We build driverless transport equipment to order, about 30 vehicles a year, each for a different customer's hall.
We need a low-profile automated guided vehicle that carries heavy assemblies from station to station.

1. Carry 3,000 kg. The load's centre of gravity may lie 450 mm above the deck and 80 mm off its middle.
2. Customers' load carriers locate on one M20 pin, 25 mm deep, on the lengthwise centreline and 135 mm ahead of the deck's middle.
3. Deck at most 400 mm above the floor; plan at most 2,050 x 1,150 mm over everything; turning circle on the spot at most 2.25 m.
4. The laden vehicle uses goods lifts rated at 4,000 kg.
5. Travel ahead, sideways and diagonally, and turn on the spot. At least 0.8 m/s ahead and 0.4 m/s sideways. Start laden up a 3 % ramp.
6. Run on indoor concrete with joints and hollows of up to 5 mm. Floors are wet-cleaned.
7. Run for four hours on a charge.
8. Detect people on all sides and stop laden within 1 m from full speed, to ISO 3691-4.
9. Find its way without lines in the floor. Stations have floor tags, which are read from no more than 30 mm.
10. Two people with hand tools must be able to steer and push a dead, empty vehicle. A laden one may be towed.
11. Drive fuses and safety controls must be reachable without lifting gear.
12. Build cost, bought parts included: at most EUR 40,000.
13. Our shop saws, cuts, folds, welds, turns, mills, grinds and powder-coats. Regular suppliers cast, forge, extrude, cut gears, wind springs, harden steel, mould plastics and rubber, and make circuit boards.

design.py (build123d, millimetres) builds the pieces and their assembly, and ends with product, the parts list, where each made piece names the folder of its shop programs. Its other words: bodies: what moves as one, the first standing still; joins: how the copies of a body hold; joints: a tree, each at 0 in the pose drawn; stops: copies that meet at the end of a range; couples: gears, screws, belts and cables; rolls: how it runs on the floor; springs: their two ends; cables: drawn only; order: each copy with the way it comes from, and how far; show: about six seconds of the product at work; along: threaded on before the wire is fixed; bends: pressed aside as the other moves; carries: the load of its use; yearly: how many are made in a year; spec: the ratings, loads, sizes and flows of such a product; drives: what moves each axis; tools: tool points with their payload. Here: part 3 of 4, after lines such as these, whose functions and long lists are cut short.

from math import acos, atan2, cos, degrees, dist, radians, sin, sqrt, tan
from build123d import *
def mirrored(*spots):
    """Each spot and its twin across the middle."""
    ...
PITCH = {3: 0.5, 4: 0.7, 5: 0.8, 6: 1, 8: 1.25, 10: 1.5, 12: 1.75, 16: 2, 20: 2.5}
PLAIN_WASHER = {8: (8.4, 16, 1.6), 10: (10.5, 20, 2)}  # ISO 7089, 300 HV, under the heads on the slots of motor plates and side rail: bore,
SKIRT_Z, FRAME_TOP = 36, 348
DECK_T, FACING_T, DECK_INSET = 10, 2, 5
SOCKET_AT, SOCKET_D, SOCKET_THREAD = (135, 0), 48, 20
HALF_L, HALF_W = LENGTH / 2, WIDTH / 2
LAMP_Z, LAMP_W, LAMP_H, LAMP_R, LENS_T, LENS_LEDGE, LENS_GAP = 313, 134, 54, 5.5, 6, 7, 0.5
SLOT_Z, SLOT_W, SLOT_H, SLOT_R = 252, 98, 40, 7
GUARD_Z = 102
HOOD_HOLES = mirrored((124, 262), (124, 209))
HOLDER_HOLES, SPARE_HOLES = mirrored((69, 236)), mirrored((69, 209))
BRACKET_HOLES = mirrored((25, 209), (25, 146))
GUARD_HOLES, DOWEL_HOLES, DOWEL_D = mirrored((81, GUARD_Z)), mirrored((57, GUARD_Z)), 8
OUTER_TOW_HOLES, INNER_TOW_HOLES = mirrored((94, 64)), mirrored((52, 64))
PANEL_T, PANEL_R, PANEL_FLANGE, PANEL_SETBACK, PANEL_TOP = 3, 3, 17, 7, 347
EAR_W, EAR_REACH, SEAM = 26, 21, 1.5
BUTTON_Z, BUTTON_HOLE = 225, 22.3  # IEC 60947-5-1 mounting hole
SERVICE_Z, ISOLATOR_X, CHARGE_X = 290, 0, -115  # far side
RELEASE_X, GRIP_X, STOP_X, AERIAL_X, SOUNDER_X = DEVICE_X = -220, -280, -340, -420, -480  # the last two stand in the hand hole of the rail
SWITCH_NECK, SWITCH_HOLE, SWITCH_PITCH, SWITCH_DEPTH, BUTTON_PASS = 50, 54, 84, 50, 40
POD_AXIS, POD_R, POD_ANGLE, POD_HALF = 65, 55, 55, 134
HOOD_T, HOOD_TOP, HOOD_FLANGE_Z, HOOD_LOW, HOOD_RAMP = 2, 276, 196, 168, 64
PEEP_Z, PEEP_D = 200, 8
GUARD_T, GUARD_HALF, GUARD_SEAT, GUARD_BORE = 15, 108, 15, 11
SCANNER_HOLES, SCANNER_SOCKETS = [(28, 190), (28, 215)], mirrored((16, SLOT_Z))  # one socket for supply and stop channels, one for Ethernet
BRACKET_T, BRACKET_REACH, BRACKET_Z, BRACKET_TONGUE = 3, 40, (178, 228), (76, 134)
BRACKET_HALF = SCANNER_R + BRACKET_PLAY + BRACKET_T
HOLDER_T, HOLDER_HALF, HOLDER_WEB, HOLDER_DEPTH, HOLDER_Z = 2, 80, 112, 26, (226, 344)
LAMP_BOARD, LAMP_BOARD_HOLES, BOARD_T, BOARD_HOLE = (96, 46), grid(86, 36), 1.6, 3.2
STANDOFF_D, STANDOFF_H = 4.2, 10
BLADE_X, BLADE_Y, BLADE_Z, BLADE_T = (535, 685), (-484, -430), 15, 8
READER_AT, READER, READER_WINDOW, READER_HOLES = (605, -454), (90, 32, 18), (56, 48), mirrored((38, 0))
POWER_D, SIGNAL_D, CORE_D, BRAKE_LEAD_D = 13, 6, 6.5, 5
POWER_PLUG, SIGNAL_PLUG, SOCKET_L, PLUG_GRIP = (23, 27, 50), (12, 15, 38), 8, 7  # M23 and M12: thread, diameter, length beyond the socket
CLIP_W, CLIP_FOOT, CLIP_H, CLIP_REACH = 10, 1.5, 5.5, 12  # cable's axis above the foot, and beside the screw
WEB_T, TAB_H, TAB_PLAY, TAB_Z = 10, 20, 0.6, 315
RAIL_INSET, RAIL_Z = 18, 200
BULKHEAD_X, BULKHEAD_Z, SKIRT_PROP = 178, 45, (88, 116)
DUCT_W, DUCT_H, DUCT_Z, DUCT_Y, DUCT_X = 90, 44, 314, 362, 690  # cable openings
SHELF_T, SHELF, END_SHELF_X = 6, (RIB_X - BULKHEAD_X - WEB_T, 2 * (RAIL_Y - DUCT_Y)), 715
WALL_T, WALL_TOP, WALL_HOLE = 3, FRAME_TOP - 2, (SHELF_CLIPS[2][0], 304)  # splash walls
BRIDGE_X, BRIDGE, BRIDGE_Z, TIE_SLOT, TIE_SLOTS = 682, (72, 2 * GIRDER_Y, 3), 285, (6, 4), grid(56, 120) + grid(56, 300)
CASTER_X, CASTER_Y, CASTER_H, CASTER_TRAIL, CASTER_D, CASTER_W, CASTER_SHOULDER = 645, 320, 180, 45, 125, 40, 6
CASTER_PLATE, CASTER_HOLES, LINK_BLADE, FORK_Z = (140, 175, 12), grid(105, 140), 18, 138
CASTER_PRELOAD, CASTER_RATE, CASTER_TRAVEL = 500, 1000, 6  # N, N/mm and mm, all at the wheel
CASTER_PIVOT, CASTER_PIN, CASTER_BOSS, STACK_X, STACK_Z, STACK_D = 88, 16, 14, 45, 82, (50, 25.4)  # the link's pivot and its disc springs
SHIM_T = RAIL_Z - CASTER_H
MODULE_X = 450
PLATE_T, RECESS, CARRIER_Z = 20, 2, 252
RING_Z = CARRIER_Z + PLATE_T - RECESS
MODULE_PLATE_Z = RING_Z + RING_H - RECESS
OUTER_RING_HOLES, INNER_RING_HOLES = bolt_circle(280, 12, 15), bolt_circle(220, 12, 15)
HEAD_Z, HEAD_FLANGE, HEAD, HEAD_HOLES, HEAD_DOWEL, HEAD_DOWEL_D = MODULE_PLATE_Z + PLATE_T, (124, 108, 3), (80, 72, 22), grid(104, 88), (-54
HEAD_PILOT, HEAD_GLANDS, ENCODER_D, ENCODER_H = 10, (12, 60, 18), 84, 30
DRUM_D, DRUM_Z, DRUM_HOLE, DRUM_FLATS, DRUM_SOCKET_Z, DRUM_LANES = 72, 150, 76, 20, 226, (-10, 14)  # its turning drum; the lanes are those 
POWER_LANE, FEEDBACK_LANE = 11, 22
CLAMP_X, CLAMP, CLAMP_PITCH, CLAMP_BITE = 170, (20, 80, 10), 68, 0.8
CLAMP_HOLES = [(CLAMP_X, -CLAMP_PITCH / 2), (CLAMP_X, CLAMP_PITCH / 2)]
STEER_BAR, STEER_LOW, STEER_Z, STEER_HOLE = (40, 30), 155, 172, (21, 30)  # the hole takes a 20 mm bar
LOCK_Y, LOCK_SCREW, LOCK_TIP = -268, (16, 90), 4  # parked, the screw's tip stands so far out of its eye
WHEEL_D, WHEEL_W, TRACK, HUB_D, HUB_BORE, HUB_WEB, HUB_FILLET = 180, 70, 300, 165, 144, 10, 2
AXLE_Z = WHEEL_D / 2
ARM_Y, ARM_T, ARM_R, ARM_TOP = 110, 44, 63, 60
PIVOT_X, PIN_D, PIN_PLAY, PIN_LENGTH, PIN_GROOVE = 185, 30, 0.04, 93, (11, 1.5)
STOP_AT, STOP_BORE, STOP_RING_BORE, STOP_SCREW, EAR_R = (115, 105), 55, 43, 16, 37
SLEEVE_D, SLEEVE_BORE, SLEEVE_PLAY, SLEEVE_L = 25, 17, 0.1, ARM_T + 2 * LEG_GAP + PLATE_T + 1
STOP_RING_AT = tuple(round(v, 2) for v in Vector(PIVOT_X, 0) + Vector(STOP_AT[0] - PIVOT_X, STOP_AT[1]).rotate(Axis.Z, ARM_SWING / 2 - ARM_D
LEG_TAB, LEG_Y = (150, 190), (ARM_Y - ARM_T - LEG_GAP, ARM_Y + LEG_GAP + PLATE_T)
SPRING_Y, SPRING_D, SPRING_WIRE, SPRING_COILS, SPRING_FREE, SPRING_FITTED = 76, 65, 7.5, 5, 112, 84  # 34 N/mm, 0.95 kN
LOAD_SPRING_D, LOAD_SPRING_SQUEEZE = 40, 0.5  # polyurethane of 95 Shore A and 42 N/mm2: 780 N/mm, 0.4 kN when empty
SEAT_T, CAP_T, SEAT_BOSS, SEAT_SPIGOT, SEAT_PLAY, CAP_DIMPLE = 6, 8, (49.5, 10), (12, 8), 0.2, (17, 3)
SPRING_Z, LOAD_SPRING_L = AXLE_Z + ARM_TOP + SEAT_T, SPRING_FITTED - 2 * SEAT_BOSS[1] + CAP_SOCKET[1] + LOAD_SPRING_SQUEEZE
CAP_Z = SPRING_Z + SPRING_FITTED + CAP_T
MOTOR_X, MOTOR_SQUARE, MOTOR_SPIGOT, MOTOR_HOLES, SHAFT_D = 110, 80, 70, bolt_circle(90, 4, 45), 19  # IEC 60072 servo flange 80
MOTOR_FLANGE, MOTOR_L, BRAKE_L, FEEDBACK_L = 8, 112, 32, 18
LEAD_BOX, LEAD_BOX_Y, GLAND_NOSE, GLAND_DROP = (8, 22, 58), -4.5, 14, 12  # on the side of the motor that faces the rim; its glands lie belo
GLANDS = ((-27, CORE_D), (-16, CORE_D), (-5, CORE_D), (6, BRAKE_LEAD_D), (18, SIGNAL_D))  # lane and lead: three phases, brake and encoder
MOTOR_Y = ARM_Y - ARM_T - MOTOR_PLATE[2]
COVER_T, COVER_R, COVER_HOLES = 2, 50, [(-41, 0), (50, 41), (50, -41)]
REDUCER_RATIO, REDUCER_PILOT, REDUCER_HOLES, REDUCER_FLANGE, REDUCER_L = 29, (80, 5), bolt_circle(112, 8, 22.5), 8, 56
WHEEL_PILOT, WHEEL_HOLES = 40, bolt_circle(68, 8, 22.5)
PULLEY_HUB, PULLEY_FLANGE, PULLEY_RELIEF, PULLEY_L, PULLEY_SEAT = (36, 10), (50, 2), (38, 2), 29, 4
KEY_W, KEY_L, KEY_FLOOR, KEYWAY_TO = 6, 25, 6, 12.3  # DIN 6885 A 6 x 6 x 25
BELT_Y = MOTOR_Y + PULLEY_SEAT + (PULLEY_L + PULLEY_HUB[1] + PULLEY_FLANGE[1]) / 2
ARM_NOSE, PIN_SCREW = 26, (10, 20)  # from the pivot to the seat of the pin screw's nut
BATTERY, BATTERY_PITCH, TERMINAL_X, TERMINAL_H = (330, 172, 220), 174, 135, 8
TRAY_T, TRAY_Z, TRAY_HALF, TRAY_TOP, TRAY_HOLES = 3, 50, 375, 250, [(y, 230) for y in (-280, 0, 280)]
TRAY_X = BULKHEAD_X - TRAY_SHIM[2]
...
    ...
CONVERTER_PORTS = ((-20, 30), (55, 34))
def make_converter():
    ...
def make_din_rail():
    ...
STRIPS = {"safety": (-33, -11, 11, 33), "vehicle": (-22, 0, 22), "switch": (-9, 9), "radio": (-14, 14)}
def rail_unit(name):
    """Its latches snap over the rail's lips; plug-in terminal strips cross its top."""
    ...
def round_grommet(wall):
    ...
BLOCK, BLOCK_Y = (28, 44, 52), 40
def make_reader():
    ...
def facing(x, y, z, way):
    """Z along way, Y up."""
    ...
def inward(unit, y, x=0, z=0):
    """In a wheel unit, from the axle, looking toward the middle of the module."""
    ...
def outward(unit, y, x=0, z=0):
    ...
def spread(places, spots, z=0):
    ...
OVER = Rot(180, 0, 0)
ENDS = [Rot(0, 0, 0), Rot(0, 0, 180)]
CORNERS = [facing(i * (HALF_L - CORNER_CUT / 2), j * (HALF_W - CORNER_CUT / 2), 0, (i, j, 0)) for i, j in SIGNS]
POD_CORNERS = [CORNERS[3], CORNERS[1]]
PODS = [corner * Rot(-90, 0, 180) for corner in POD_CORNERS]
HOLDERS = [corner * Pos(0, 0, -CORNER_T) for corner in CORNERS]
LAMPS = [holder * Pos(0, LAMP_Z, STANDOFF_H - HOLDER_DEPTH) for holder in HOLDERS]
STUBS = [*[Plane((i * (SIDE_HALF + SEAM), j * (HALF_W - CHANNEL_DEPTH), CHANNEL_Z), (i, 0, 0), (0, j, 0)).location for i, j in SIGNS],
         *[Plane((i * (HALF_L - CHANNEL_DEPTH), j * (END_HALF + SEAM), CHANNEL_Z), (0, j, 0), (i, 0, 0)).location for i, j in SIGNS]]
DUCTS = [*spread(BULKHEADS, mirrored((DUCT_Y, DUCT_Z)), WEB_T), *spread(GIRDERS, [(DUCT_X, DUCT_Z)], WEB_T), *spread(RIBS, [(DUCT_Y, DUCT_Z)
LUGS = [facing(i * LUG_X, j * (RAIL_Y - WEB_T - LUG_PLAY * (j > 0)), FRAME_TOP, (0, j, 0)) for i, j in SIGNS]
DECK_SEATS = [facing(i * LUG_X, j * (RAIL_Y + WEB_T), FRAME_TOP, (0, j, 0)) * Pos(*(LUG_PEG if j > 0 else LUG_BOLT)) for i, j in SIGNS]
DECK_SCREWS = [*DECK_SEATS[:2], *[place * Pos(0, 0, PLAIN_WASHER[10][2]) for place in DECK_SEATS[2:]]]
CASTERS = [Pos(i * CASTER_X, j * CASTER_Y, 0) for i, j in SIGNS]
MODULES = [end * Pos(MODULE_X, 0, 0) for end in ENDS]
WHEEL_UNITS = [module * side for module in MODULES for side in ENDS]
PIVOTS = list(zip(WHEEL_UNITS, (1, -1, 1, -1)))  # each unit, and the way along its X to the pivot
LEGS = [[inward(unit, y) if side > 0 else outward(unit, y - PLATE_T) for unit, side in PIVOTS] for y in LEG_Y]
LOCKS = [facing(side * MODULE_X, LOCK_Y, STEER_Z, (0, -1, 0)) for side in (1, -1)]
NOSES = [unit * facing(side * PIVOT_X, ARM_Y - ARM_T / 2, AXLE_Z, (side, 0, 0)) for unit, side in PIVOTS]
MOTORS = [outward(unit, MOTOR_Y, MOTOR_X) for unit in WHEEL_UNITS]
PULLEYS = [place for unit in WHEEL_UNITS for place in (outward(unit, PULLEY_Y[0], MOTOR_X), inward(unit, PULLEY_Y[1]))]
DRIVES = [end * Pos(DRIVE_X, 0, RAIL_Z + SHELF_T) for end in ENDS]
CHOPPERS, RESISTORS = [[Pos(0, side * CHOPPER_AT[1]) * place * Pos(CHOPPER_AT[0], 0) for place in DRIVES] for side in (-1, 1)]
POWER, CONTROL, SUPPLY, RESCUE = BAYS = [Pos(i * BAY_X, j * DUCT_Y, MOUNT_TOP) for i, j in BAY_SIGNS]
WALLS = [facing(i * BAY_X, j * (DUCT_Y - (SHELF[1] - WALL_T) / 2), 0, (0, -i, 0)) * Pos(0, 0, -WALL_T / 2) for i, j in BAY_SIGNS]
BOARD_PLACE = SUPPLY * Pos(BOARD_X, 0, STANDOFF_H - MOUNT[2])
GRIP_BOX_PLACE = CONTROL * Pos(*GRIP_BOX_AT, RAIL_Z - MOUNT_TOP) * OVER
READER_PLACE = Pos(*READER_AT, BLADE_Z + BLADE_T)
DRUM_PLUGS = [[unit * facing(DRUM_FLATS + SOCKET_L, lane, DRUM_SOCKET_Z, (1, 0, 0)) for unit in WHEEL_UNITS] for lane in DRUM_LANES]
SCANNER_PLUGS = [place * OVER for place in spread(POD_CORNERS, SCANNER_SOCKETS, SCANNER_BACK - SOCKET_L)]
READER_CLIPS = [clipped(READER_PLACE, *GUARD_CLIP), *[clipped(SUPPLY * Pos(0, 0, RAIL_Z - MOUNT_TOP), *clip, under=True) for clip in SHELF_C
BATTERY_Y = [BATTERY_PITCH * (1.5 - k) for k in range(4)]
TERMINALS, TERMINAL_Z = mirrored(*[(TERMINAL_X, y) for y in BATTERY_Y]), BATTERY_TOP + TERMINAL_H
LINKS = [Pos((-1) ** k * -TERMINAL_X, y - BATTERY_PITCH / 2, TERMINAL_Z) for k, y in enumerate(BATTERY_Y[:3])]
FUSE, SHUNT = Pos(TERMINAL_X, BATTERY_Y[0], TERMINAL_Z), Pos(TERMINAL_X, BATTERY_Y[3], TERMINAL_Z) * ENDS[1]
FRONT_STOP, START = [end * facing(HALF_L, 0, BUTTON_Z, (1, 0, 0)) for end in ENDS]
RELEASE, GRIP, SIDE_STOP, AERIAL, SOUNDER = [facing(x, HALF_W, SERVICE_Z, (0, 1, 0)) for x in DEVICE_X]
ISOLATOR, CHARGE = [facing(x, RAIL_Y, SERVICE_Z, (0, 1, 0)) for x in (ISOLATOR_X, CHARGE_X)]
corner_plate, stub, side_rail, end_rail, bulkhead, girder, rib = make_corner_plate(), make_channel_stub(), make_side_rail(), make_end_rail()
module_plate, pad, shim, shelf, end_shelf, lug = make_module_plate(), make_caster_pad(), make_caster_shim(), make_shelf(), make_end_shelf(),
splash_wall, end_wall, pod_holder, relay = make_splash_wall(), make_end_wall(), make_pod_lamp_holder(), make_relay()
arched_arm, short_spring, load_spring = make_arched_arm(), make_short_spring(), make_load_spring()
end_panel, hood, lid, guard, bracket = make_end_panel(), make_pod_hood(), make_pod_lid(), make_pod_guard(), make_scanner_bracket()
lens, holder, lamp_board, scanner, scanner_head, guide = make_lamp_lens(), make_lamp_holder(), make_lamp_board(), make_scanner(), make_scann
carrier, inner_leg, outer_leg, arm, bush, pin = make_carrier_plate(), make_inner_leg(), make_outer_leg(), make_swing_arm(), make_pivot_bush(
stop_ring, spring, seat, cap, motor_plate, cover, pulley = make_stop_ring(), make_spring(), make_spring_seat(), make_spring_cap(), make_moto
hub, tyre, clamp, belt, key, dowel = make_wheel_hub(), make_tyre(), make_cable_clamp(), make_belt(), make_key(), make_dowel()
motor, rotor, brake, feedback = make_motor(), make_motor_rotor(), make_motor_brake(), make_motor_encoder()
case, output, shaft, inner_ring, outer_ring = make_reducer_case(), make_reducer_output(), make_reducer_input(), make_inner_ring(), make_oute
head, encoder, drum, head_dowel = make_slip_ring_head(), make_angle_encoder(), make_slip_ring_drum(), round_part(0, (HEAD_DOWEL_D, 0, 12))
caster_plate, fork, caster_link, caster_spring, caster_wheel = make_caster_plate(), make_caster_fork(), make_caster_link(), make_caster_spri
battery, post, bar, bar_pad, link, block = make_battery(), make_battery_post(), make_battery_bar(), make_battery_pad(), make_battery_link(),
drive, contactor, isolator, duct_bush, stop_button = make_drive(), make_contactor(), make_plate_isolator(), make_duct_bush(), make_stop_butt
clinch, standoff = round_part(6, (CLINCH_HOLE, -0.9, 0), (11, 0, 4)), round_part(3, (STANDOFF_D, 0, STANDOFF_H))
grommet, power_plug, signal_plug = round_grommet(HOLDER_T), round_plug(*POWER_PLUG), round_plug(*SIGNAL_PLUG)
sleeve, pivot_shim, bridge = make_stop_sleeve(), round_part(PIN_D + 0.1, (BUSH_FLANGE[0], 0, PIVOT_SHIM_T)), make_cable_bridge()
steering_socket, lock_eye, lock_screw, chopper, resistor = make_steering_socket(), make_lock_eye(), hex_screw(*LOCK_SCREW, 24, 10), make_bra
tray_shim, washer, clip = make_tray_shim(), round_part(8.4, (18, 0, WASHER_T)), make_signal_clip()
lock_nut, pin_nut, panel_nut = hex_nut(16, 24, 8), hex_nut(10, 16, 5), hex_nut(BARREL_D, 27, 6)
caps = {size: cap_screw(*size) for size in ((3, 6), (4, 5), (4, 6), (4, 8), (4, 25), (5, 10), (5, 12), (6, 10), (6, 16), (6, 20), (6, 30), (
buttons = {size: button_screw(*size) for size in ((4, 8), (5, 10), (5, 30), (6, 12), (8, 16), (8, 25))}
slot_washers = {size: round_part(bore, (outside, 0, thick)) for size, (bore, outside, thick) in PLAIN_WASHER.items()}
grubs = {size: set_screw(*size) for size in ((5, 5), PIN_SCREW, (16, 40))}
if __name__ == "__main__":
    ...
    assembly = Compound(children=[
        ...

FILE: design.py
        *[bay * Pos(0, 0, RAIL_Z - MOUNT_TOP) * shelf for bay in BAYS],  # Shelf
        *[place * Pos(0, 0, -SHELF_T) * end_shelf for place in DRIVES],  # End shelf
        *[end * Pos(BRIDGE_X, 0, BRIDGE_Z) * bridge for end in ENDS],  # Cable bridge
        *[place * splash_wall for place in WALLS],  # Splash wall
        *[end * facing(END_SHELF_X - WALL_T, 0, 0, (1, 0, 0)) * end_wall for end in ENDS],  # End wall
        *[place * lock_eye for place in LOCKS],  # Lock eye
        *[place * Pos(0, 0, LOCK_SCREW[1] - LOCK_TIP) * lock_screw for place in LOCKS],  # Lock screw
        *[place * Pos(0, 0, STEER_BAR[0]) * lock_nut for place in LOCKS],  # Lock screw nut
        *[corner * corner_plate for corner in CORNERS],  # Corner plate
        *[place * stub for place in STUBS],  # Channel stub
        *[place * Pos(EAR_REACH - SEAM, 0, -PANEL_T) * OVER * clinch for place in STUBS],  # Clinch nut
        *[place * duct_bush for place in DUCTS],  # Duct bush
        WALLS[2] * Pos(*WALL_HOLE, WALL_T) * round_grommet(WALL_T),  # Wall grommet-1

        Pos(0, 0, FRAME_TOP) * make_deck_plate(),  # Deck plate-1
        Pos(0, 0, FRAME_TOP + DECK_T) * make_deck_facing(),  # Deck facing-1
        Pos(*SOCKET_AT, FRAME_TOP + DECK_T) * make_deck_socket(),  # Deck socket-1
        *[place * lug for place in LUGS],  # Deck lug
        *[place * slot_washers[10] for place in DECK_SEATS[2:]],  # Deck washer
        *[place * caps[10, 25] for place in DECK_SCREWS],  # Deck screw

        facing(0, -HALF_W, 0, (0, -1, 0)) * make_side_panel(),  # Side panel-1
        facing(0, HALF_W, 0, (0, 1, 0)) * make_service_panel(),  # Service panel-1
        *[end * facing(HALF_L, 0, 0, (1, 0, 0)) * end_panel for end in ENDS],  # End panel
        *[place * Pos(EAR_REACH - SEAM, 0, PANEL_T) * buttons[6, 12] for place in STUBS],  # Panel screw
        *[place * stop_button for place in (FRONT_STOP, SIDE_STOP)],  # Stop button
        START * make_start_button(),  # Start button-1
        SOUNDER * make_sounder(),  # Sounder-1
        AERIAL * make_aerial(),  # Aerial-1
        RELEASE * make_release_switch(),  # Release switch-1
        GRIP * make_grip_socket(),  # Grip socket-1
        *[place * Pos(0, 0, -PANEL_T) * OVER * panel_nut for place in (FRONT_STOP, START, SIDE_STOP, SOUNDER, AERIAL, RELEASE, GRIP)],  # Panel nut

        *[corner * Pos(0, LAMP_Z, -LENS_T) * lens for corner in CORNERS],  # Lamp lens
        *[place * holder for place in HOLDERS[::2]],  # Lamp holder
        *[place * pod_holder for place in HOLDERS[1::2]],  # Pod lamp holder
        *[place * standoff for place in spread(LAMPS, LAMP_BOARD_HOLES, -STANDOFF_H)],  # Lamp standoff
        *[place * lamp_board for place in LAMPS],  # Lamp board
        *[place * caps[3, 6] for place in spread(LAMPS, LAMP_BOARD_HOLES, BOARD_T)],  # Lamp board screw
        *[place * OVER * caps[5, 12] for place in spread(HOLDERS, HOLDER_HOLES, -HOLDER_T)],  # Lamp holder screw
        *[place * OVER * grommet for place in spread(HOLDERS[1::2], SCANNER_SOCKETS, -HOLDER_DEPTH)],  # Grommet

        *[pod * bracket for pod in PODS],  # Scanner bracket
        *[place * buttons[8, 16] for place in spread(POD_CORNERS, BRACKET_HOLES, BRACKET_T)],  # Bracket screw
        *[pod * scanner for pod in PODS],  # Scanner
        *[pod * Pos(0, POD_AXIS, 0) * scanner_head for pod in PODS],  # Scanner head
        *[place * signal_plug for place in SCANNER_PLUGS],  # Scanner plug
        *[pod * Pos(side * BRACKET_HALF, y, z) * Rot(0, side * 90, 0) * buttons[5, 10] for pod in PODS for side in (-1, 1) for y, z in SCANNER_HOLES],  # Scanner screw
        *[pod * hood for pod in PODS],  # Pod hood
        *[pod * Pos(0, 0, HOOD_TOP) * lid for pod in PODS],  # Pod lid
        *[corner * Pos(0, PEEP_Z, POD_AXIS + POD_R) * guide for corner in POD_CORNERS],  # Light guide
        *[place * caps[6, 16] for place in spread(POD_CORNERS, HOOD_HOLES, HOOD_T)],  # Hood screw
        *[pod * Pos(0, 0, GUARD_Z) * guard for pod in PODS],  # Pod guard

        *[place * dowel for place in spread(POD_CORNERS, DOWEL_HOLES, -10)],  # Guard dowel
        *[place * caps[6, 30] for place in spread(POD_CORNERS, GUARD_HOLES, GUARD_SEAT)],  # Guard screw

        Pos(*READER_AT, BLADE_Z) * make_reader_guard(),  # Reader guard-1
        HOLDERS[3] * make_guard_foot(),  # Guard foot-1
        READER_PLACE * make_reader(),  # Tag reader-1
        *[place * caps[4, 25] for place in spread([READER_PLACE], READER_HOLES, READER[2])],  # Reader screw
        *[place * clip for place in READER_CLIPS],  # Signal clip
        *[place * Pos(CLIP_REACH, 0, CLIP_FOOT) * caps[4, 6] for place in READER_CLIPS],  # Signal clip screw
        HOLDERS[3] * Pos(*OUTER_TOW_HOLES[0], -BLADE_T) * OVER * caps[12, 25],  # Outer foot screw-1
        HOLDERS[3] * Pos(*INNER_TOW_HOLES[0], -BLADE_T) * OVER * caps[10, 25],  # Inner foot screw-1

        *[place * Pos(0, 0, RAIL_Z - SHIM_T) * shim for place in CASTERS],  # Caster shim
        *[place * caster_plate for place in CASTERS],  # Caster plate
        *[place * fork for place in CASTERS],  # Caster fork
        *[place * caster_link for place in CASTERS],  # Caster link
        *[place * Pos(STACK_X, 0, STACK_Z) * caster_spring for place in CASTERS],  # Caster spring
        *[place * facing(-CASTER_TRAIL, 0, CASTER_D / 2, (0, side, 0)) * caster_wheel for place in CASTERS for side in (1, -1)],  # Caster wheel
        *[place * OVER * caps[12, 50] for place in spread(CASTERS, CASTER_HOLES, CASTER_H - CASTER_PLATE[2])],  # Caster screw

        *[module * Pos(0, 0, CARRIER_Z) * carrier for module in MODULES],  # Carrier plate
        *[place * inner_leg for place in LEGS[0]],  # Inner leg
        *[place * outer_leg for place in LEGS[1]],  # Outer leg
        *[module * place * facing(0, 0, STEER_Z, (1, 0, 0)) * steering_socket for module in MODULES for place in STEER_PLACES],  # Steering socket
        *[module * Pos(0, 0, RING_Z) * inner_ring for module in MODULES],  # Inner ring
        *[module * Pos(0, 0, RING_Z) * outer_ring for module in MODULES],  # Outer ring
        *[place * OVER * caps[10, 35] for place in spread(MODULES, INNER_RING_HOLES, CARRIER_Z)],  # Inner ring screw
        *[place * caps[10, 35] for place in spread(MODULES, OUTER_RING_HOLES, MODULE_PLATE_Z + PLATE_T)],  # Outer ring screw
        *[module * Pos(*HEAD_DOWEL, HEAD_Z - 8) * head_dowel for module in MODULES],  # Slip ring dowel
        *[module * Pos(0, 0, HEAD_Z) * head for module in MODULES],  # Slip ring head
        *[module * Pos(0, 0, DRUM_TOP) * encoder for module in MODULES],  # Angle encoder
        *[module * drum for module in MODULES],  # Slip ring drum
        *[place * caps[5, 12] for place in spread(MODULES, HEAD_HOLES, HEAD_Z + HEAD_FLANGE[2])],  # Slip ring screw
        *[place * power_plug for place in DRUM_PLUGS[0]],  # Motor plug
        *[place * signal_plug for place in DRUM_PLUGS[1]],  # Encoder plug
        *[module * Pos(CLAMP_X, 0, CLAMP_Z) * half * clamp for module in MODULES for half in (Pos(), OVER)],  # Cable clamp
        *[place * buttons[5, 30] for place in spread(MODULES, CLAMP_HOLES, CLAMP_Z + CLAMP[2])],  # Clamp screw

        *[inward(unit, ARM_Y) * arm for unit in WHEEL_UNITS[::2]],  # Swing arm
        *[inward(unit, ARM_Y) * arched_arm for unit in WHEEL_UNITS[1::2]],  # Arched arm
        *[place * bush for unit, side in PIVOTS for place in (outward(unit, LEG_Y[0], side * PIVOT_X), inward(unit, LEG_Y[1] - PLATE_T, side * PIVOT_X))],  # Pivot bush
        *[place * pivot_shim for unit, side in PIVOTS for place in (inward(unit, ARM_Y - ARM_T, side * PIVOT_X), outward(unit, ARM_Y, side * PIVOT_X))],  # Pivot shim
        *[inward(unit, ARM_Y - 1, side * STOP_RING_AT[0], STOP_RING_AT[1]) * stop_ring for unit, side in PIVOTS],  # Stop ring
        *[outward(unit, ARM_Y - ARM_T / 2, side * PIVOT_X) * pin for unit, side in PIVOTS],  # Pivot pin
        *[place * Pos(0, 0, (PIN_D - PIN_PLAY) / 2 - PIN_GROOVE[1] + PIN_SCREW[1]) * grubs[PIN_SCREW] for place in NOSES],  # Pin screw
        *[place * Pos(0, 0, ARM_NOSE) * pin_nut for place in NOSES],  # Pin screw nut
        *[outward(unit, LEG_Y[0], side * STOP_AT[0], STOP_AT[1]) * sleeve for unit, side in PIVOTS],  # Stop sleeve
        *[outward(unit, LEG_Y[0] + SLEEVE_L, side * STOP_AT[0], STOP_AT[1]) * caps[16, 90] for unit, side in PIVOTS],  # Stop screw
        *[unit * Pos(0, SPRING_Y, AXLE_Z + ARM_TOP) * seat for unit in WHEEL_UNITS],  # Spring seat
        *[unit * Pos(0, SPRING_Y, SPRING_Z) * spring for unit in WHEEL_UNITS[::2]],  # Spring
        *[unit * Pos(0, SPRING_Y, SPRING_Z) * short_spring for unit in WHEEL_UNITS[1::2]],  # Short spring
        *[unit * Pos(0, SPRING_Y, SPRING_Z + SEAT_BOSS[1] - LOAD_SPRING_SQUEEZE) * load_spring for unit in WHEEL_UNITS],  # Load spring
        *[unit * Pos(0, SPRING_Y, CAP_Z) * OVER * cap for unit in WHEEL_UNITS],  # Spring cap
        *[unit * Pos(0, SPRING_Y, CAP_Z - CAP_DIMPLE[1] + 40) * grubs[16, 40] for unit in WHEEL_UNITS],  # Preload screw
        *[unit * Pos(0, SPRING_Y, RING_Z) * lock_nut for unit in WHEEL_UNITS],  # Lock nut

        *[outward(unit, ARM_Y) * case for unit in WHEEL_UNITS],  # Reducer case
        *[outward(unit, ARM_Y) * output for unit in WHEEL_UNITS],  # Reducer output
        *[outward(unit, ARM_Y) * ENDS[1] * shaft for unit in WHEEL_UNITS],  # Reducer input
        *[outward(unit, ARM_Y + REDUCER_FLANGE, *spot) * caps[6, 16] for unit in WHEEL_UNITS for spot in REDUCER_HOLES],  # Reducer screw
        *[outward(unit, TRACK / 2) * hub for unit in WHEEL_UNITS],  # Wheel hub
        *[outward(unit, TRACK / 2) * tyre for unit in WHEEL_UNITS],  # Tyre
        *[outward(unit, ARM_Y + REDUCER_L + HUB_WEB, *spot) * caps[8, 20] for unit in WHEEL_UNITS for spot in WHEEL_HOLES],  # Wheel screw
        *[place * motor for place in MOTORS],  # Motor
        *[place * rotor for place in MOTORS],  # Motor rotor
        *[place * brake for place in MOTORS],  # Motor brake
        *[place * feedback for place in MOTORS],  # Motor encoder
        *[inward(unit, MOTOR_Y, MOTOR_X) * motor_plate for unit in WHEEL_UNITS],  # Motor plate
        *[place * OVER * caps[6, 16] for place in spread(MOTORS, MOTOR_HOLES, -MOTOR_FLANGE)],  # Motor screw
        *[inward(unit, MOTOR_Y, *spot) * slot_washers[8] for unit in WHEEL_UNITS for spot in ARM_PLATE_HOLES],  # Motor plate washer
        *[inward(unit, MOTOR_Y - PLAIN_WASHER[8][2], *spot) * caps[8, 20] for unit in WHEEL_UNITS for spot in ARM_PLATE_HOLES],  # Motor plate screw
        *[place * pulley for place in PULLEYS],  # Pulley
        *[place * Pos(0, 0, KEY_Z) * key for place in PULLEYS],  # Key
        *[place * Pos(KEY_FLOOR + KEY_W + 5, 0, PULLEY_HUB[1] / 2) * Rot(0, 90, 0) * grubs[5, 5] for place in PULLEYS],  # Pulley set screw
        *[inward(unit, BELT_Y) * belt for unit in WHEEL_UNITS],  # Belt
        *[inward(unit, ARM_Y - ARM_T) * cover for unit in WHEEL_UNITS],  # Belt cover
        *[inward(unit, ARM_Y - ARM_T - COVER_T, *spot) * caps[4, 8] for unit in WHEEL_UNITS for spot in COVER_HOLES],  # Cover screw

        Pos() * make_battery_tray(),  # Battery tray-1
        *[end * facing(TRAY_X, 0, TRAY_HOLES[0][1], (1, 0, 0)) * tray_shim for end in ENDS],  # Tray shim
        *[end * facing(TRAY_X - TRAY_T, y, z, (-1, 0, 0)) * buttons[8, 16] for end in ENDS for y, z in TRAY_HOLES],  # Tray screw
        *[Pos(x, y, TRAY_Z + TRAY_T) * post for x, y in POSTS],  # Battery post
        *[Pos(x, y, TRAY_Z) * OVER * buttons[8, 16] for x, y in POSTS],  # Post screw
        *[Pos(0, y, TRAY_Z + TRAY_T) * ENDS[k % 2] * battery for k, y in enumerate(BATTERY_Y)],  # Battery
        *[Pos(x, 0, BAR_Z) * bar for x, _ in POSTS[:2]],  # Battery bar
        *[Pos(x, 0, BAR_Z - BAR_PAD[2]) * bar_pad for x, _ in POSTS[:2]],  # Battery pad
        *[Pos(x, y, BAR_Z + BAR[2]) * buttons[8, 25] for x, y in POSTS],  # Bar screw
        *[place * link for place in LINKS],  # Battery link
        FUSE * block,  # Main fuse-1
        SHUNT * block,  # Shunt-1
        *[Pos(x, y, TERMINAL_Z + LINK_T) * washer for x, y in TERMINALS],  # Terminal washer
        *[Pos(x, y, TERMINAL_Z + LINK_T + WASHER_T) * buttons[8, 16] for x, y in TERMINALS],  # Terminal screw
        Pos(0, 0, BAR_Z + BAR[2]) * make_battery_cover(),  # Battery cover-1
        *[Pos(x, y, BAR_Z + BAR[2] + BATTERY_COVER[2]) * buttons[4, 8] for x, y in BATTERY_COVER_HOLES],  # Battery cover screw

        *[place * drive for place in DRIVES],  # Drive
        *[place * caps[5, 10] for place in spread(DRIVES, DRIVE_HOLES, FOOT_T)],  # Drive screw
        *[place * chopper for place in CHOPPERS],  # Brake chopper
        *[place * resistor for place in RESISTORS],  # Brake resistor
        *[place * caps[5, 10] for place in spread(DRIVES, CHOPPER_HOLES, FOOT_T)],  # Chopper screw
        ISOLATOR * make_isolator(),  # Main switch-1
        CHARGE * make_charge_socket(),  # Charge socket-1
        *[place * caps[6, 20] for place in spread([ISOLATOR, CHARGE], mirrored((SWITCH_PITCH / 2, 0)), WEB_T)],  # Switch screw
        *[place * isolator for place in spread(BAYS, MOUNT_HOLES, -MOUNT[2] - ISOLATOR_H)],  # Plate isolator
        *[place * caps[6, 10] for place in spread(BAYS, MOUNT_HOLES)],  # Plate screw
        POWER * make_power_plate(),  # Power plate-1
        *[POWER * Pos(x, 0, 0) * contactor for x in CONTACTORS],  # Contactor
        POWER * Pos(FUSE_BLOCK_X, 0, 0) * make_fuse_block(),  # Fuse block-1
        POWER * Pos(CHARGE_RELAY_X, 0, 0) * relay,  # Charge relay-1
        POWER * Pos(PRECHARGE_X, 0, 0) * relay,  # Precharge unit-1
        *[place * caps[4, 8] for place in spread([POWER], SWITCHGEAR_HOLES, FOOT_T)],  # Switchgear screw
        RESCUE * make_backup_plate(),  # Backup plate-1
        RESCUE * make_backup_battery(),  # Backup battery-1
        *[place * caps[4, 8] for place in spread([RESCUE], BACKUP_HOLES, FOOT_T)],  # Backup screw
        GRIP_BOX_PLACE * make_grip_box(),  # Grip box-1
        *[place * caps[4, 8] for place in spread([GRIP_BOX_PLACE], mirrored((GRIP_BOX_PITCH / 2, 0)), FOOT_T)],  # Grip box screw
        CONTROL * make_control_plate(),  # Control plate-1
        CONTROL * make_din_rail(),  # Mounting rail-1
        *[place * caps[4, 5] for place in spread([CONTROL], DIN_RAIL_HOLES, 1)],  # Rail screw
        CONTROL * Pos(UNITS["safety"][0], 0, 0) * rail_unit("safety"),  # Safety controller-1
        CONTROL * Pos(UNITS["vehicle"][0], 0, 0) * rail_unit("vehicle"),  # Vehicle controller-1
        CONTROL * Pos(UNITS["switch"][0], 0, 0) * rail_unit("switch"),  # Network switch-1
        CONTROL * Pos(UNITS["radio"][0], 0, 0) * rail_unit("radio"),  # Radio receiver-1
        SUPPLY * make_supply_plate(),  # Supply plate-1
        SUPPLY * Pos(CONVERTER_X, 0, 0) * make_converter(),  # Converter-1
        *[place * caps[4, 8] for place in spread([SUPPLY], CONVERTER_HOLES, FOOT_T)],  # Converter screw
        *[place * standoff for place in spread([SUPPLY], STANDOFF_HOLES, -MOUNT[2])],  # Board standoff
        BOARD_PLACE * make_distribution_board(),  # Distribution board-1
        *[place * caps[3, 6] for place in spread([BOARD_PLACE], BOARD_HOLES, BOARD_T)],  # Board screw
    ])


# Harness

def spot(place, x=0, y=0, z=0):
    return [round(v, 2) for v in (place * Pos(x, y, z)).position]


def way(place, x=0, y=0, z=1):
    return [round(v, 5) for v in (place * Pos(x, y, z)).position - place.position]


def stations(size, body, *corners):
    """Straight runs between corners, bent at over three diameters."""
    points = [Vector(*corner) for corner in corners]
    runs = [(b - a).normalized() for a, b in zip(points, points[1:])]
    marks = [(points[0], runs[0])]
    for point, before, after in zip(points[1:], runs, runs[1:]):
        reach = 3.2 * size * tan(acos(min(1, before.dot(after))) / 2)
        marks += [(point - before * reach, before), (point + after * reach, after)] if reach > 0.1 else [(point, before)]
    return [[body, [round(v, 2) for v in point], [round(v, 4) for v in run]] for point, run in (*marks, (points[-1], runs[-1]))]


def cable(size, colour, *corners):
    """Along corners in the frame."""
    return {"d": size, "finish": f"{colour} rubber", "through": stations(size, "frame", *corners)}


def rise(point, z):
    """Out of a terminal on top of a unit, up to a layer of the harness."""
    return [point, (*point[:2], z)]


def drop(point, z):
    return rise(point, z)[::-1]


def terminal(name, strip, lane):
    return spot(CONTROL, UNITS[name][0] + STRIPS[name][strip], lane, UNIT_H)


def board_plug(name):
    return spot(BOARD_PLACE, *BOARD_PLUGS[name], BOARD_T)


def near(lane):
    """The y of a lane along the signal side."""
    return lane - DUCT_Y


def far(lane):
    """The y of a lane along the power side."""
    return lane + DUCT_Y


def to_lamp(k):
    return [spot(LAMPS[k], z=-55), spot(LAMPS[k])]


def to_scanner(k, x):
    """Along the axis of the k-th scanner plug, from where that axis crosses x."""
    tail, back = Vector(spot(SCANNER_PLUGS[k], z=SIGNAL_PLUG[2])), Vector(way(SCANNER_PLUGS[k]))
    return [tuple(tail + back * ((x - tail.X) / back.X)), tuple(tail)]


def to_end_button(end, x):
    """From the girder's duct round the drive to the button in an end panel. The loop pays out 250 mm, so that the lead's plug comes out with the panel."""
    bend = end * (HALF_L - BARREL_L - 16.5)
    return [(end * x, -110, HIGH), (bend, -110, HIGH), (bend, 130, HIGH), (bend, 130, HIGH - 45), (bend, 0, HIGH - 45), (bend, 0, BUTTON_Z), (end * (HALF_L - BARREL_L), 0, BUTTON_Z)]


SERVICE_LANE, SERVICE_PITCH, SERVICE_LOOP, SERVICE_END, SERVICE_LOW, SERVICE_HIGH = 412.5, 5.5, 180, -518, 240, 336  # the loops behind the service panel


def service_loop(k, x, z):
    """To a device in the service panel, by a loop in the k-th plane behind the rail. It pays out 250 mm or more, so that the lead's plug comes out with the panel."""
    y, turn = SERVICE_LANE + k * SERVICE_PITCH, max(SERVICE_END, x - SERVICE_LOOP)
    return [(turn, y, z), (turn, y, SERVICE_LOW), (x, y, SERVICE_LOW), (x, y, SERVICE_Z), (x, HALF_W - BARREL_L, SERVICE_Z)]


def backup_to_panel(k, x):
    """One of the three leads of the brake release, which are linked in series on the backup battery's terminals."""
    start, z = backup(0, 22 + 8 * k), LOW - 8
    loop = service_loop(k, x, z)
    return [*rise(start, z), (start[0] + start[1] - loop[0][1], loop[0][1], z), *loop]


def duct_to_panel(k, x, y, z):
    """From its lane in the rear bulkhead's duct, over the power leads."""
    across, loop = -BULKHEAD_X - 117 + 7 * k, service_loop(k, x, SERVICE_HIGH)
    return [(-BULKHEAD_X - 27, y, z), (-BULKHEAD_X - 57, y, SERVICE_HIGH), (across, y, SERVICE_HIGH), (across, loop[0][1], SERVICE_HIGH), *loop]


def to_drive(end, x, port, side, z):
    """From the girder's duct on that side to a terminal of a drive."""
    top = (end * (DRIVE_X + port[0]), side * port[1], RAIL_Z + SHELF_T + DRIVE[2])
    return [(end * x, top[1], z), *drop(top, z)]


def chopper_leads(m):
    """From a drive's second pair of supply terminals to its chopper, and from there over the drive to the resistor."""
    end, top = (1, -1)[m], RAIL_Z + SHELF_T + DRIVE[2]
    supply = [cable(6.5, colour, *rise((end * (DRIVE_X + port[0]), -port[1], top), top + high), *drop(spot(CHOPPERS[m], x, end * y, CHOPPER[2]), top + high))
              for colour, port, (x, y), high in zip(("black", "red"), SUPPLY_PORTS, CHOPPER_PORTS, (36, 22))]
    return [*supply, cable(11, "orange", *rise(spot(CHOPPERS[m], *RESISTOR_PORT, CHOPPER[2]), top + 39), *drop(spot(RESISTORS[m], *RESISTOR_PORT, CHOPPER[2]), top + 39))]


def cut_out_leads(m, *run):
    """From the safety controller along run to a chopper's fault contact, and on to its resistor's thermal switch. Both open on a fault, and lie in series."""
    fault, (x, _, z) = spot(CHOPPERS[m], *FAULT_PORT, CHOPPER[2]), run[-1]
    start, end = [spot(place, *THERMAL_PORT, CHOPPER[2]) for place in (CHOPPERS[m], RESISTORS[m])]
    over = start[2] + 22
    return [cable(4, "yellow", *run, (x, fault[1], z), *drop(fault, z)), cable(4, "yellow", *rise(start, over), *drop(end, over))]


def switchgear(x, y):
    return spot(POWER, x, y, SWITCHGEAR_H)


def stud(place, k):
    return spot(place, *STUDS[k], -SWITCH_DEPTH)


def backup(strip, lane):
    return spot(RESCUE, BACKUP_STRIPS[strip], lane, BACKUP[2])


def from_slip_ring(module, lane):
    """From the head's glands, through the clamp, to the module's drive."""
    port = DRIVE_X + MOTOR_PORT - MODULE_X
    return [spot(module, HEAD[0] / 2 + HEAD_GLANDS[0], lane, CLAMP_Z), spot(module, port, lane, CLAMP_Z), spot(module, port, lane, RAIL_Z + SHELF_T + DRIVE[2])]


def motor_lead(k, colour, gland, plug, lane, shift=(0, 0)):
    """From a motor's gland to its plug on the drum, in a free U that opens and closes as the arm swings. At the bump stop its least radius is 55, which is 8 diameters."""
    unit, (y, size), low, high = WHEEL_UNITS[k], gland, AXLE_Z - GLAND_DROP, DRUM_SOCKET_Z + shift[1]
    root, radius = MOTOR_X + MOTOR_SQUARE / 2 + GLAND_NOSE, (high - low) / 2
    bend = [[body, spot(unit, root + radius * sin(radians(angle)), y, low + radius * (1 - cos(radians(angle)))), way(unit, cos(radians(angle)), 0, sin(radians(angle)))]
            for body, angles in ((f"arm {k + 1}", (0, 45)), (CARRIERS[k // 2], (135, 180))) for angle in angles]
    return {"d": size, "finish": f"{colour} rubber", "through": [*bend, [CARRIERS[k // 2], spot(unit, DRUM_FLATS + SOCKET_L + plug[2], lane + shift[0], high), way(unit, -1, 0, 0)]]}


PLUG_CORES = [(-3.4, 3.4), (-3.4, -3.4), (3.4, -3.4), (3.4, 3.4)]  # where the four leads enter an M23 plug
READER_Z, (_, LANE_Y, LANE_Z), (LANE_X, _, _) = BLADE_Z + BLADE_T + CLIP_H, *[spot(place, z=CLIP_H) for place in READER_CLIPS[2:]]
CARRIERS = ["front carrier", "rear carrier"]
K1, K2 = CONTACTORS
BLOCK_FACE, BLOCK_END = TERMINAL_X - BLOCK[0] / 2, BATTERY_Y[0] + BLOCK_Y + BLOCK[1] / 2
CHARGE_MINUS, CHARGE_PILOT, CHARGE_PLUS, CHARGE_COIL = [stud(CHARGE, k) for k in range(4)]

motor_cables = [
    *[motor_lead(k, colour, gland, POWER_PLUG, DRUM_LANES[0], shift) for k in range(4) for colour, gland, shift in zip(("orange", "orange", "orange", "black"), GLANDS, PLUG_CORES)],
    *[motor_lead(k, "green", GLANDS[-1], SIGNAL_PLUG, DRUM_LANES[1]) for k in range(4)],
    *[cable(size, colour, *from_slip_ring(module, side * lane)) for module in MODULES for side in (1, -1) for size, colour, lane in ((POWER_D, "orange", POWER_LANE), (SIGNAL_D, "green", FEEDBACK_LANE))],
    *[cable(SIGNAL_D, "yellow", *from_slip_ring(module, 0)) for module in MODULES],
]
power_cables = [
    cable(11, "red", (BLOCK_FACE, 305, LOW), (stud(ISOLATOR, 0)[0], 305, LOW), stud(ISOLATOR, 0)),
    cable(11, "red", stud(ISOLATOR, 1), (stud(ISOLATOR, 1)[0], far(0), LOW), *drop(switchgear(K1 - CONTACT_X, 0), LOW)),
    cable(11, "red", *rise(switchgear(K1 + CONTACT_X, 0), LOW), *drop(switchgear(K2 - CONTACT_X, 0), LOW)),
    cable(11, "red", *rise(switchgear(K2 + CONTACT_X, 0), LOW), *drop(switchgear(FUSE_BLOCK_X - 25, 0), LOW)),
    cable(11, "black", (BLOCK_FACE, -305, HIGH), (80, -305, HIGH), (80, far(-30), HIGH), *drop(switchgear(FUSE_BLOCK_X, -30), HIGH)),
    *[cable(9, colour, *rise(switchgear(FUSE_BLOCK_X + 25, lane), LOW), (x, far(lane), LOW), *to_drive(1, x, port, 1, LOW))
      for colour, lane, x, port in (("black", -30, DUCT_X - 15, SUPPLY_PORTS[0]), ("red", -18, DUCT_X, SUPPLY_PORTS[1]))],
    *[cable(9, colour, *rise(switchgear(FUSE_BLOCK_X - 25, lane), HIGH), (-x, far(lane), HIGH), *to_drive(-1, x, port, 1, HIGH))
      for colour, lane, x, port in (("black", 18, DUCT_X - 15, SUPPLY_PORTS[0]), ("red", 30, DUCT_X, SUPPLY_PORTS[1]))],
    cable(6.5, "red", *rise(switchgear(FUSE_BLOCK_X, 41), LOW), *drop(switchgear(CHARGE_RELAY_X + RELAY_POLE, 41), LOW)),
    cable(6.5, "red", *rise(switchgear(CHARGE_RELAY_X - RELAY_POLE, 41), LOW), (220, far(20), LOW), (160, far(20), LOW), (90, far(20), CHARGE_PLUS[2]), (CHARGE_PLUS[0], far(20), CHARGE_PLUS[2]), CHARGE_PLUS),
    *[cable(4, "red", *rise(switchgear(K2 + side * CONTACT_X, 16), z), *drop(switchgear(PRECHARGE_X - side * RELAY_POLE, 16), z)) for side, z in ((-1, LOW - 14), (1, LOW - 22))],
    cable(6.5, "black", CHARGE_MINUS, (CHARGE_MINUS[0], -290, LOW), (BLOCK_FACE, -290, LOW)),
    cable(6.5, "red", *rise(switchgear(K1 - CONTACT_X, 16), LOW - 14), *drop(switchgear(FUSE_BLOCK_X - 25, 41), LOW - 14)),
    cable(6, "black", *rise(switchgear(FUSE_BLOCK_X - 25, -30), MID), (105, far(-30), MID), (105, near(30), MID), *drop(spot(SUPPLY, CONVERTER_X + CONVERTER_PORTS[0][0], CONVERTER_PORTS[0][1], CONVERTER[2]), MID)),
    cable(6, "black", *rise(spot(SUPPLY, CONVERTER_X + CONVERTER_PORTS[1][0], CONVERTER_PORTS[1][1], CONVERTER[2]), LOW - 14), *drop(board_plug("supply"), LOW - 14)),
    cable(6, "black", *rise(board_plug("safety"), LOW), (320, near(-30), LOW), *drop(terminal("safety", 3, -30), LOW)),
    cable(6, "black", *rise(board_plug("vehicle"), LOW), (320, near(-20), LOW), *drop(terminal("vehicle", 2, -20), LOW)),
    cable(6, "black", *rise(board_plug("drives"), MID), (-10, near(-30), MID), (-10, -250, MID), (-10, -200, HIGH), (-10, far(9), HIGH), *drop(backup(1, 9), HIGH)),
    cable(6, "black", *rise(backup(0, 8), MID), (570, far(8), MID), (620, far(8), HIGH), (DUCT_X + 22, far(8), HIGH), *to_drive(1, DUCT_X + 22, SIGNAL_PORT, 1, HIGH)),
    cable(6, "black", *rise(backup(2, -10), LOW), (-DUCT_X - 22, far(-10), LOW), *to_drive(-1, DUCT_X + 22, SIGNAL_PORT, 1, LOW)),
    *[cable(5, "black", *backup_to_panel(k, x)) for k, x in enumerate((RELEASE_X, GRIP_X, STOP_X + 3))],
    *chopper_leads(0), *chopper_leads(1),
    cable(4, "grey", CHARGE_COIL, (CHARGE_COIL[0], far(30), CHARGE_COIL[2]), (CHARGE_COIL[0] + 16, far(30), 264), (90, far(30), 264), (160, far(30), LOW), (200, far(30), LOW), (230, far(30), LOW - 22),
          *drop(switchgear(CHARGE_RELAY_X - RELAY_POLE, 30), LOW - 22)),
]

safety_cables = [
    cable(6, "yellow", *rise(terminal("safety", 1, -30), HIGH), (560, near(-30), HIGH), (590, near(-55), HIGH), (630, near(-62), SLOT_Z), (660, -305, SLOT_Z), *to_scanner(0, 692)),
    cable(6, "yellow", *rise(terminal("safety", 0, 20), MID), (-DUCT_X - 10, near(20), MID), (-DUCT_X - 10, 235, MID), (-DUCT_X - 10, 235, SLOT_Z), *to_scanner(3, -DUCT_X - 10)),
    cable(5, "yellow", *rise(terminal("safety", 1, -20), HIGH), (DUCT_X + 25, near(-20), HIGH), *to_end_button(1, DUCT_X + 25)),
    cable(5, "yellow", *rise(terminal("safety", 2, 30), MID), (-150, near(30), MID), (-150, far(-30), MID), *duct_to_panel(3, STOP_X - 3, far(-30), MID)),
    cable(5, "yellow", *rise(terminal("safety", 3, 20), LOW), *drop(terminal("radio", 0, 20), LOW)),
    cable(5, "grey", *rise(terminal("safety", 0, -30), LOW), (-DUCT_X - 25, near(-30), LOW), (-DUCT_X - 25, -170, LOW), *to_end_button(-1, DUCT_X + 25)),
    cable(6, "purple", *rise(terminal("safety", 1, -10), HIGH), (DUCT_X - 10, near(-10), HIGH), *to_drive(1, DUCT_X - 10, SIGNAL_PORT, -1, HIGH)),
    cable(6, "purple", *rise(terminal("safety", 0, 30), LOW), (25 - DUCT_X, near(30), LOW), *to_drive(-1, DUCT_X - 25, SIGNAL_PORT, -1, LOW)),
    *[cable(5, "grey", *rise(terminal("safety", 2, lane), MID), (x, near(lane), MID), (x, far(coil), MID), *drop(switchgear(contactor_x, coil), MID))
      for lane, x, coil, contactor_x in ((0, -60, -10, K2), (-10, -45, -20, K1))],
    cable(4, "grey", *rise(switchgear(K2, -22), LOW - 22), *drop(switchgear(PRECHARGE_X - RELAY_POLE, -22), LOW - 22)),
    cable(5, "yellow", *rise(terminal("safety", 2, 10), MID), (CHARGE_PILOT[0], near(10), MID), (CHARGE_PILOT[0], 250, MID), (CHARGE_PILOT[0], 300, LOW), CHARGE_PILOT),
    *cut_out_leads(0, *rise(terminal("safety", 2, 20), ON_TOP), (570, near(20), ON_TOP), (620, near(20), LOW), (DUCT_X, near(20), LOW)),
    *cut_out_leads(1, *rise(terminal("safety", 1, 20), HIGH), (25 - DUCT_X, near(20), HIGH)),
]
signal_cables = [
    cable(5, "grey", *rise(board_plug("control"), LOW), (320, near(-10), LOW), *drop(terminal("vehicle", 2, -10), LOW)),
    cable(5, "grey", (TERMINAL_X, -BLOCK_END, LOW - 14), (TERMINAL_X, near(10), LOW - 14), (95, near(10), LOW), *drop(terminal("vehicle", 2, 10), LOW)),
    cable(SIGNAL_D, "grey", (READER_AT[0] - READER[0] / 2, READER_AT[1], READER_Z), (520, READER_AT[1], READER_Z), (520, LANE_Y, READER_Z), (520, LANE_Y, LANE_Z), (LANE_X, LANE_Y, LANE_Z),
          (LANE_X, -235, LANE_Z), (LANE_X, -235, LOW), (LANE_X, near(30), LOW), *drop(terminal("vehicle", 2, 30), LOW)),
    cable(5, "black", *rise(terminal("radio", 1, 20), MID), (-138, near(20), MID), (-138, far(-20), MID), *duct_to_panel(4, AERIAL_X, far(-20), MID)),
    cable(5, "grey", *rise(board_plug("sounder"), HIGH), (-90, near(18), HIGH), (-90, far(0), HIGH), *duct_to_panel(5, SOUNDER_X, far(0), HIGH)),
    *[cable(4, "blue", *rise(terminal(*start), LOW), *drop(terminal(*end), LOW)) for start, end in (
        (("safety", 3, 40), ("switch", 0, 40)), (("vehicle", 1, -40), ("switch", 0, -40)), (("vehicle", 0, 0), ("radio", 0, 0)))],
    cable(6, "blue", *rise(terminal("switch", 1, -39), MID), (555, near(-39), MID), (590, near(-39), LOW - 8), (600, -285, LOW - 8), (640, -280, SLOT_Z), *to_scanner(1, 712)),
    cable(6, "blue", *rise(terminal("switch", 1, 39), MID), (30 - DUCT_X, near(39), MID), (30 - DUCT_X, 235, MID), (30 - DUCT_X, 235, SLOT_Z), *to_scanner(2, 30 - DUCT_X)),
    cable(5, "white", *rise(board_plug("lamp 1"), MID), (DUCT_X + 10, near(-12), MID), (DUCT_X + 10, 290, MID), *to_lamp(0)),
    cable(5, "white", *rise(board_plug("lamp 2"), HIGH), (420, near(10), HIGH), (15 - DUCT_X, near(10), HIGH), (15 - DUCT_X, -300, HIGH), (15 - DUCT_X, -250, MID), (15 - DUCT_X, 250, MID), *to_lamp(1)),
    cable(5, "white", *rise(board_plug("lamp 3"), HIGH), (420, near(0), HIGH), (-680, near(0), HIGH), *to_lamp(2)),
    cable(5, "white", *rise(board_plug("lamp 4"), MID), (620, near(-30), MID), (670, near(-30), LOW - 8), *to_lamp(3)),
]


# Pieces

def made(name, material, finish, **words):
    return {name: {"folder": name.lower().replace(" ", "_"), "material": material, "finish": finish, **words}}


def unit_part(name, bought, finish, grams, **words):
    return {name: {"bought": bought, "finish": finish, "grams": grams, **words}}


def tapped(size, spots, start, end):
    return [{"male": False, "d": size, "pitch": PITCH[size], "from": [x, y, start], "to": [x, y, end]} for x, y in spots]


def male(size, pitch, length):
    return [{"male": True, "d": size, "pitch": pitch, "from": [0, 0, 0], "to": [0, 0, -length]}]


def plug_nut(plug):
    return [{"male": False, "d": plug[0], "pitch": 1, "from": [0, 0, -PLUG_GRIP], "to": [0, 0, 0]}]


def socket_thread(size, face, root):
    return {"male": True, "d": size, "pitch": 1, "from": list(face), "to": list(root)}


S355, S235, DC01, GALVANISED = "structural steel S355", "mild steel S235", "steel DC01", "galvanised steel DX51D"
WHITE, BLACK, ZINC = "#e9edf0 paint", "#1d1e21 paint", "zinc steel"
SERVO = "servo motor 48 V 750 W 22 A 3000 rpm 2.39 Nm, 80 flange, with spring brake 24 V 3.2 Nm, safety encoder and flying leads for continuous flexing at 7.5 diameters"
REDUCER = f"cycloidal reducer {REDUCER_RATIO}:1, 120 Nm rated and 300 Nm peak, with angular-contact wheel bearings for 15 kN and lip seals"
RING = "four-point ball slewing ring bearing 300 x 200 x 35, sealed"
SLIP_RING = "slip ring, 7 ways of 30 A (60 A peak), 4 of 2 A and 16 screened signal ways, with built-in two-channel safety absolute encoder 16 bit, 24 V, CANopen Safety"
CASTOR = (f"spring-loaded twin-wheel swivel castor {CASTER_D} x {CASTER_W} hard polyurethane, 12 kN, trail {CASTER_TRAIL}, "
          f"disc springs: at the wheel {CASTER_PRELOAD} N preload and {CASTER_RATE} N/mm over {CASTER_TRAVEL} mm")
SCANNER = "safety laser scanner 270 degrees with navigation data over Ethernet, 24 V 6 W"

pieces = {}
for name in ("Bulkhead", "Girder", "Cross rib", "Module plate", "Side rail", "End rail", "Caster pad", "Corner plate", "Reader guard", "Guard foot"):
    pieces |= made(name, S355, WHITE)
for name in ("Shelf", "End shelf", "Cable bridge", "Splash wall", "End wall", "Channel stub", "Lock eye"):
    pieces |= made(name, S235, WHITE)
for name in ("Side panel", "Service panel", "End panel", "Pod hood", "Pod lid", "Scanner bracket"):
    pieces |= made(name, DC01, WHITE)
for name in ("Deck plate", "Deck lug", "Deck socket", "Carrier plate", "Inner leg", "Outer leg", "Steering socket", "Swing arm", "Arched arm"):
    pieces |= made(name, S355, BLACK)
for name in ("Caster shim", "Motor plate", "Battery bar"):
    pieces |= made(name, S235, ZINC)
for name in ("Belt cover", "Battery tray", "Tray shim", "Power plate", "Control plate", "Supply plate", "Backup plate"):
    pieces |= made(name, GALVANISED, ZINC)
for name in ("Spring seat", "Spring cap", "Battery post"):
    pieces |= made(name, "free-cutting steel 11SMnPb30", ZINC)
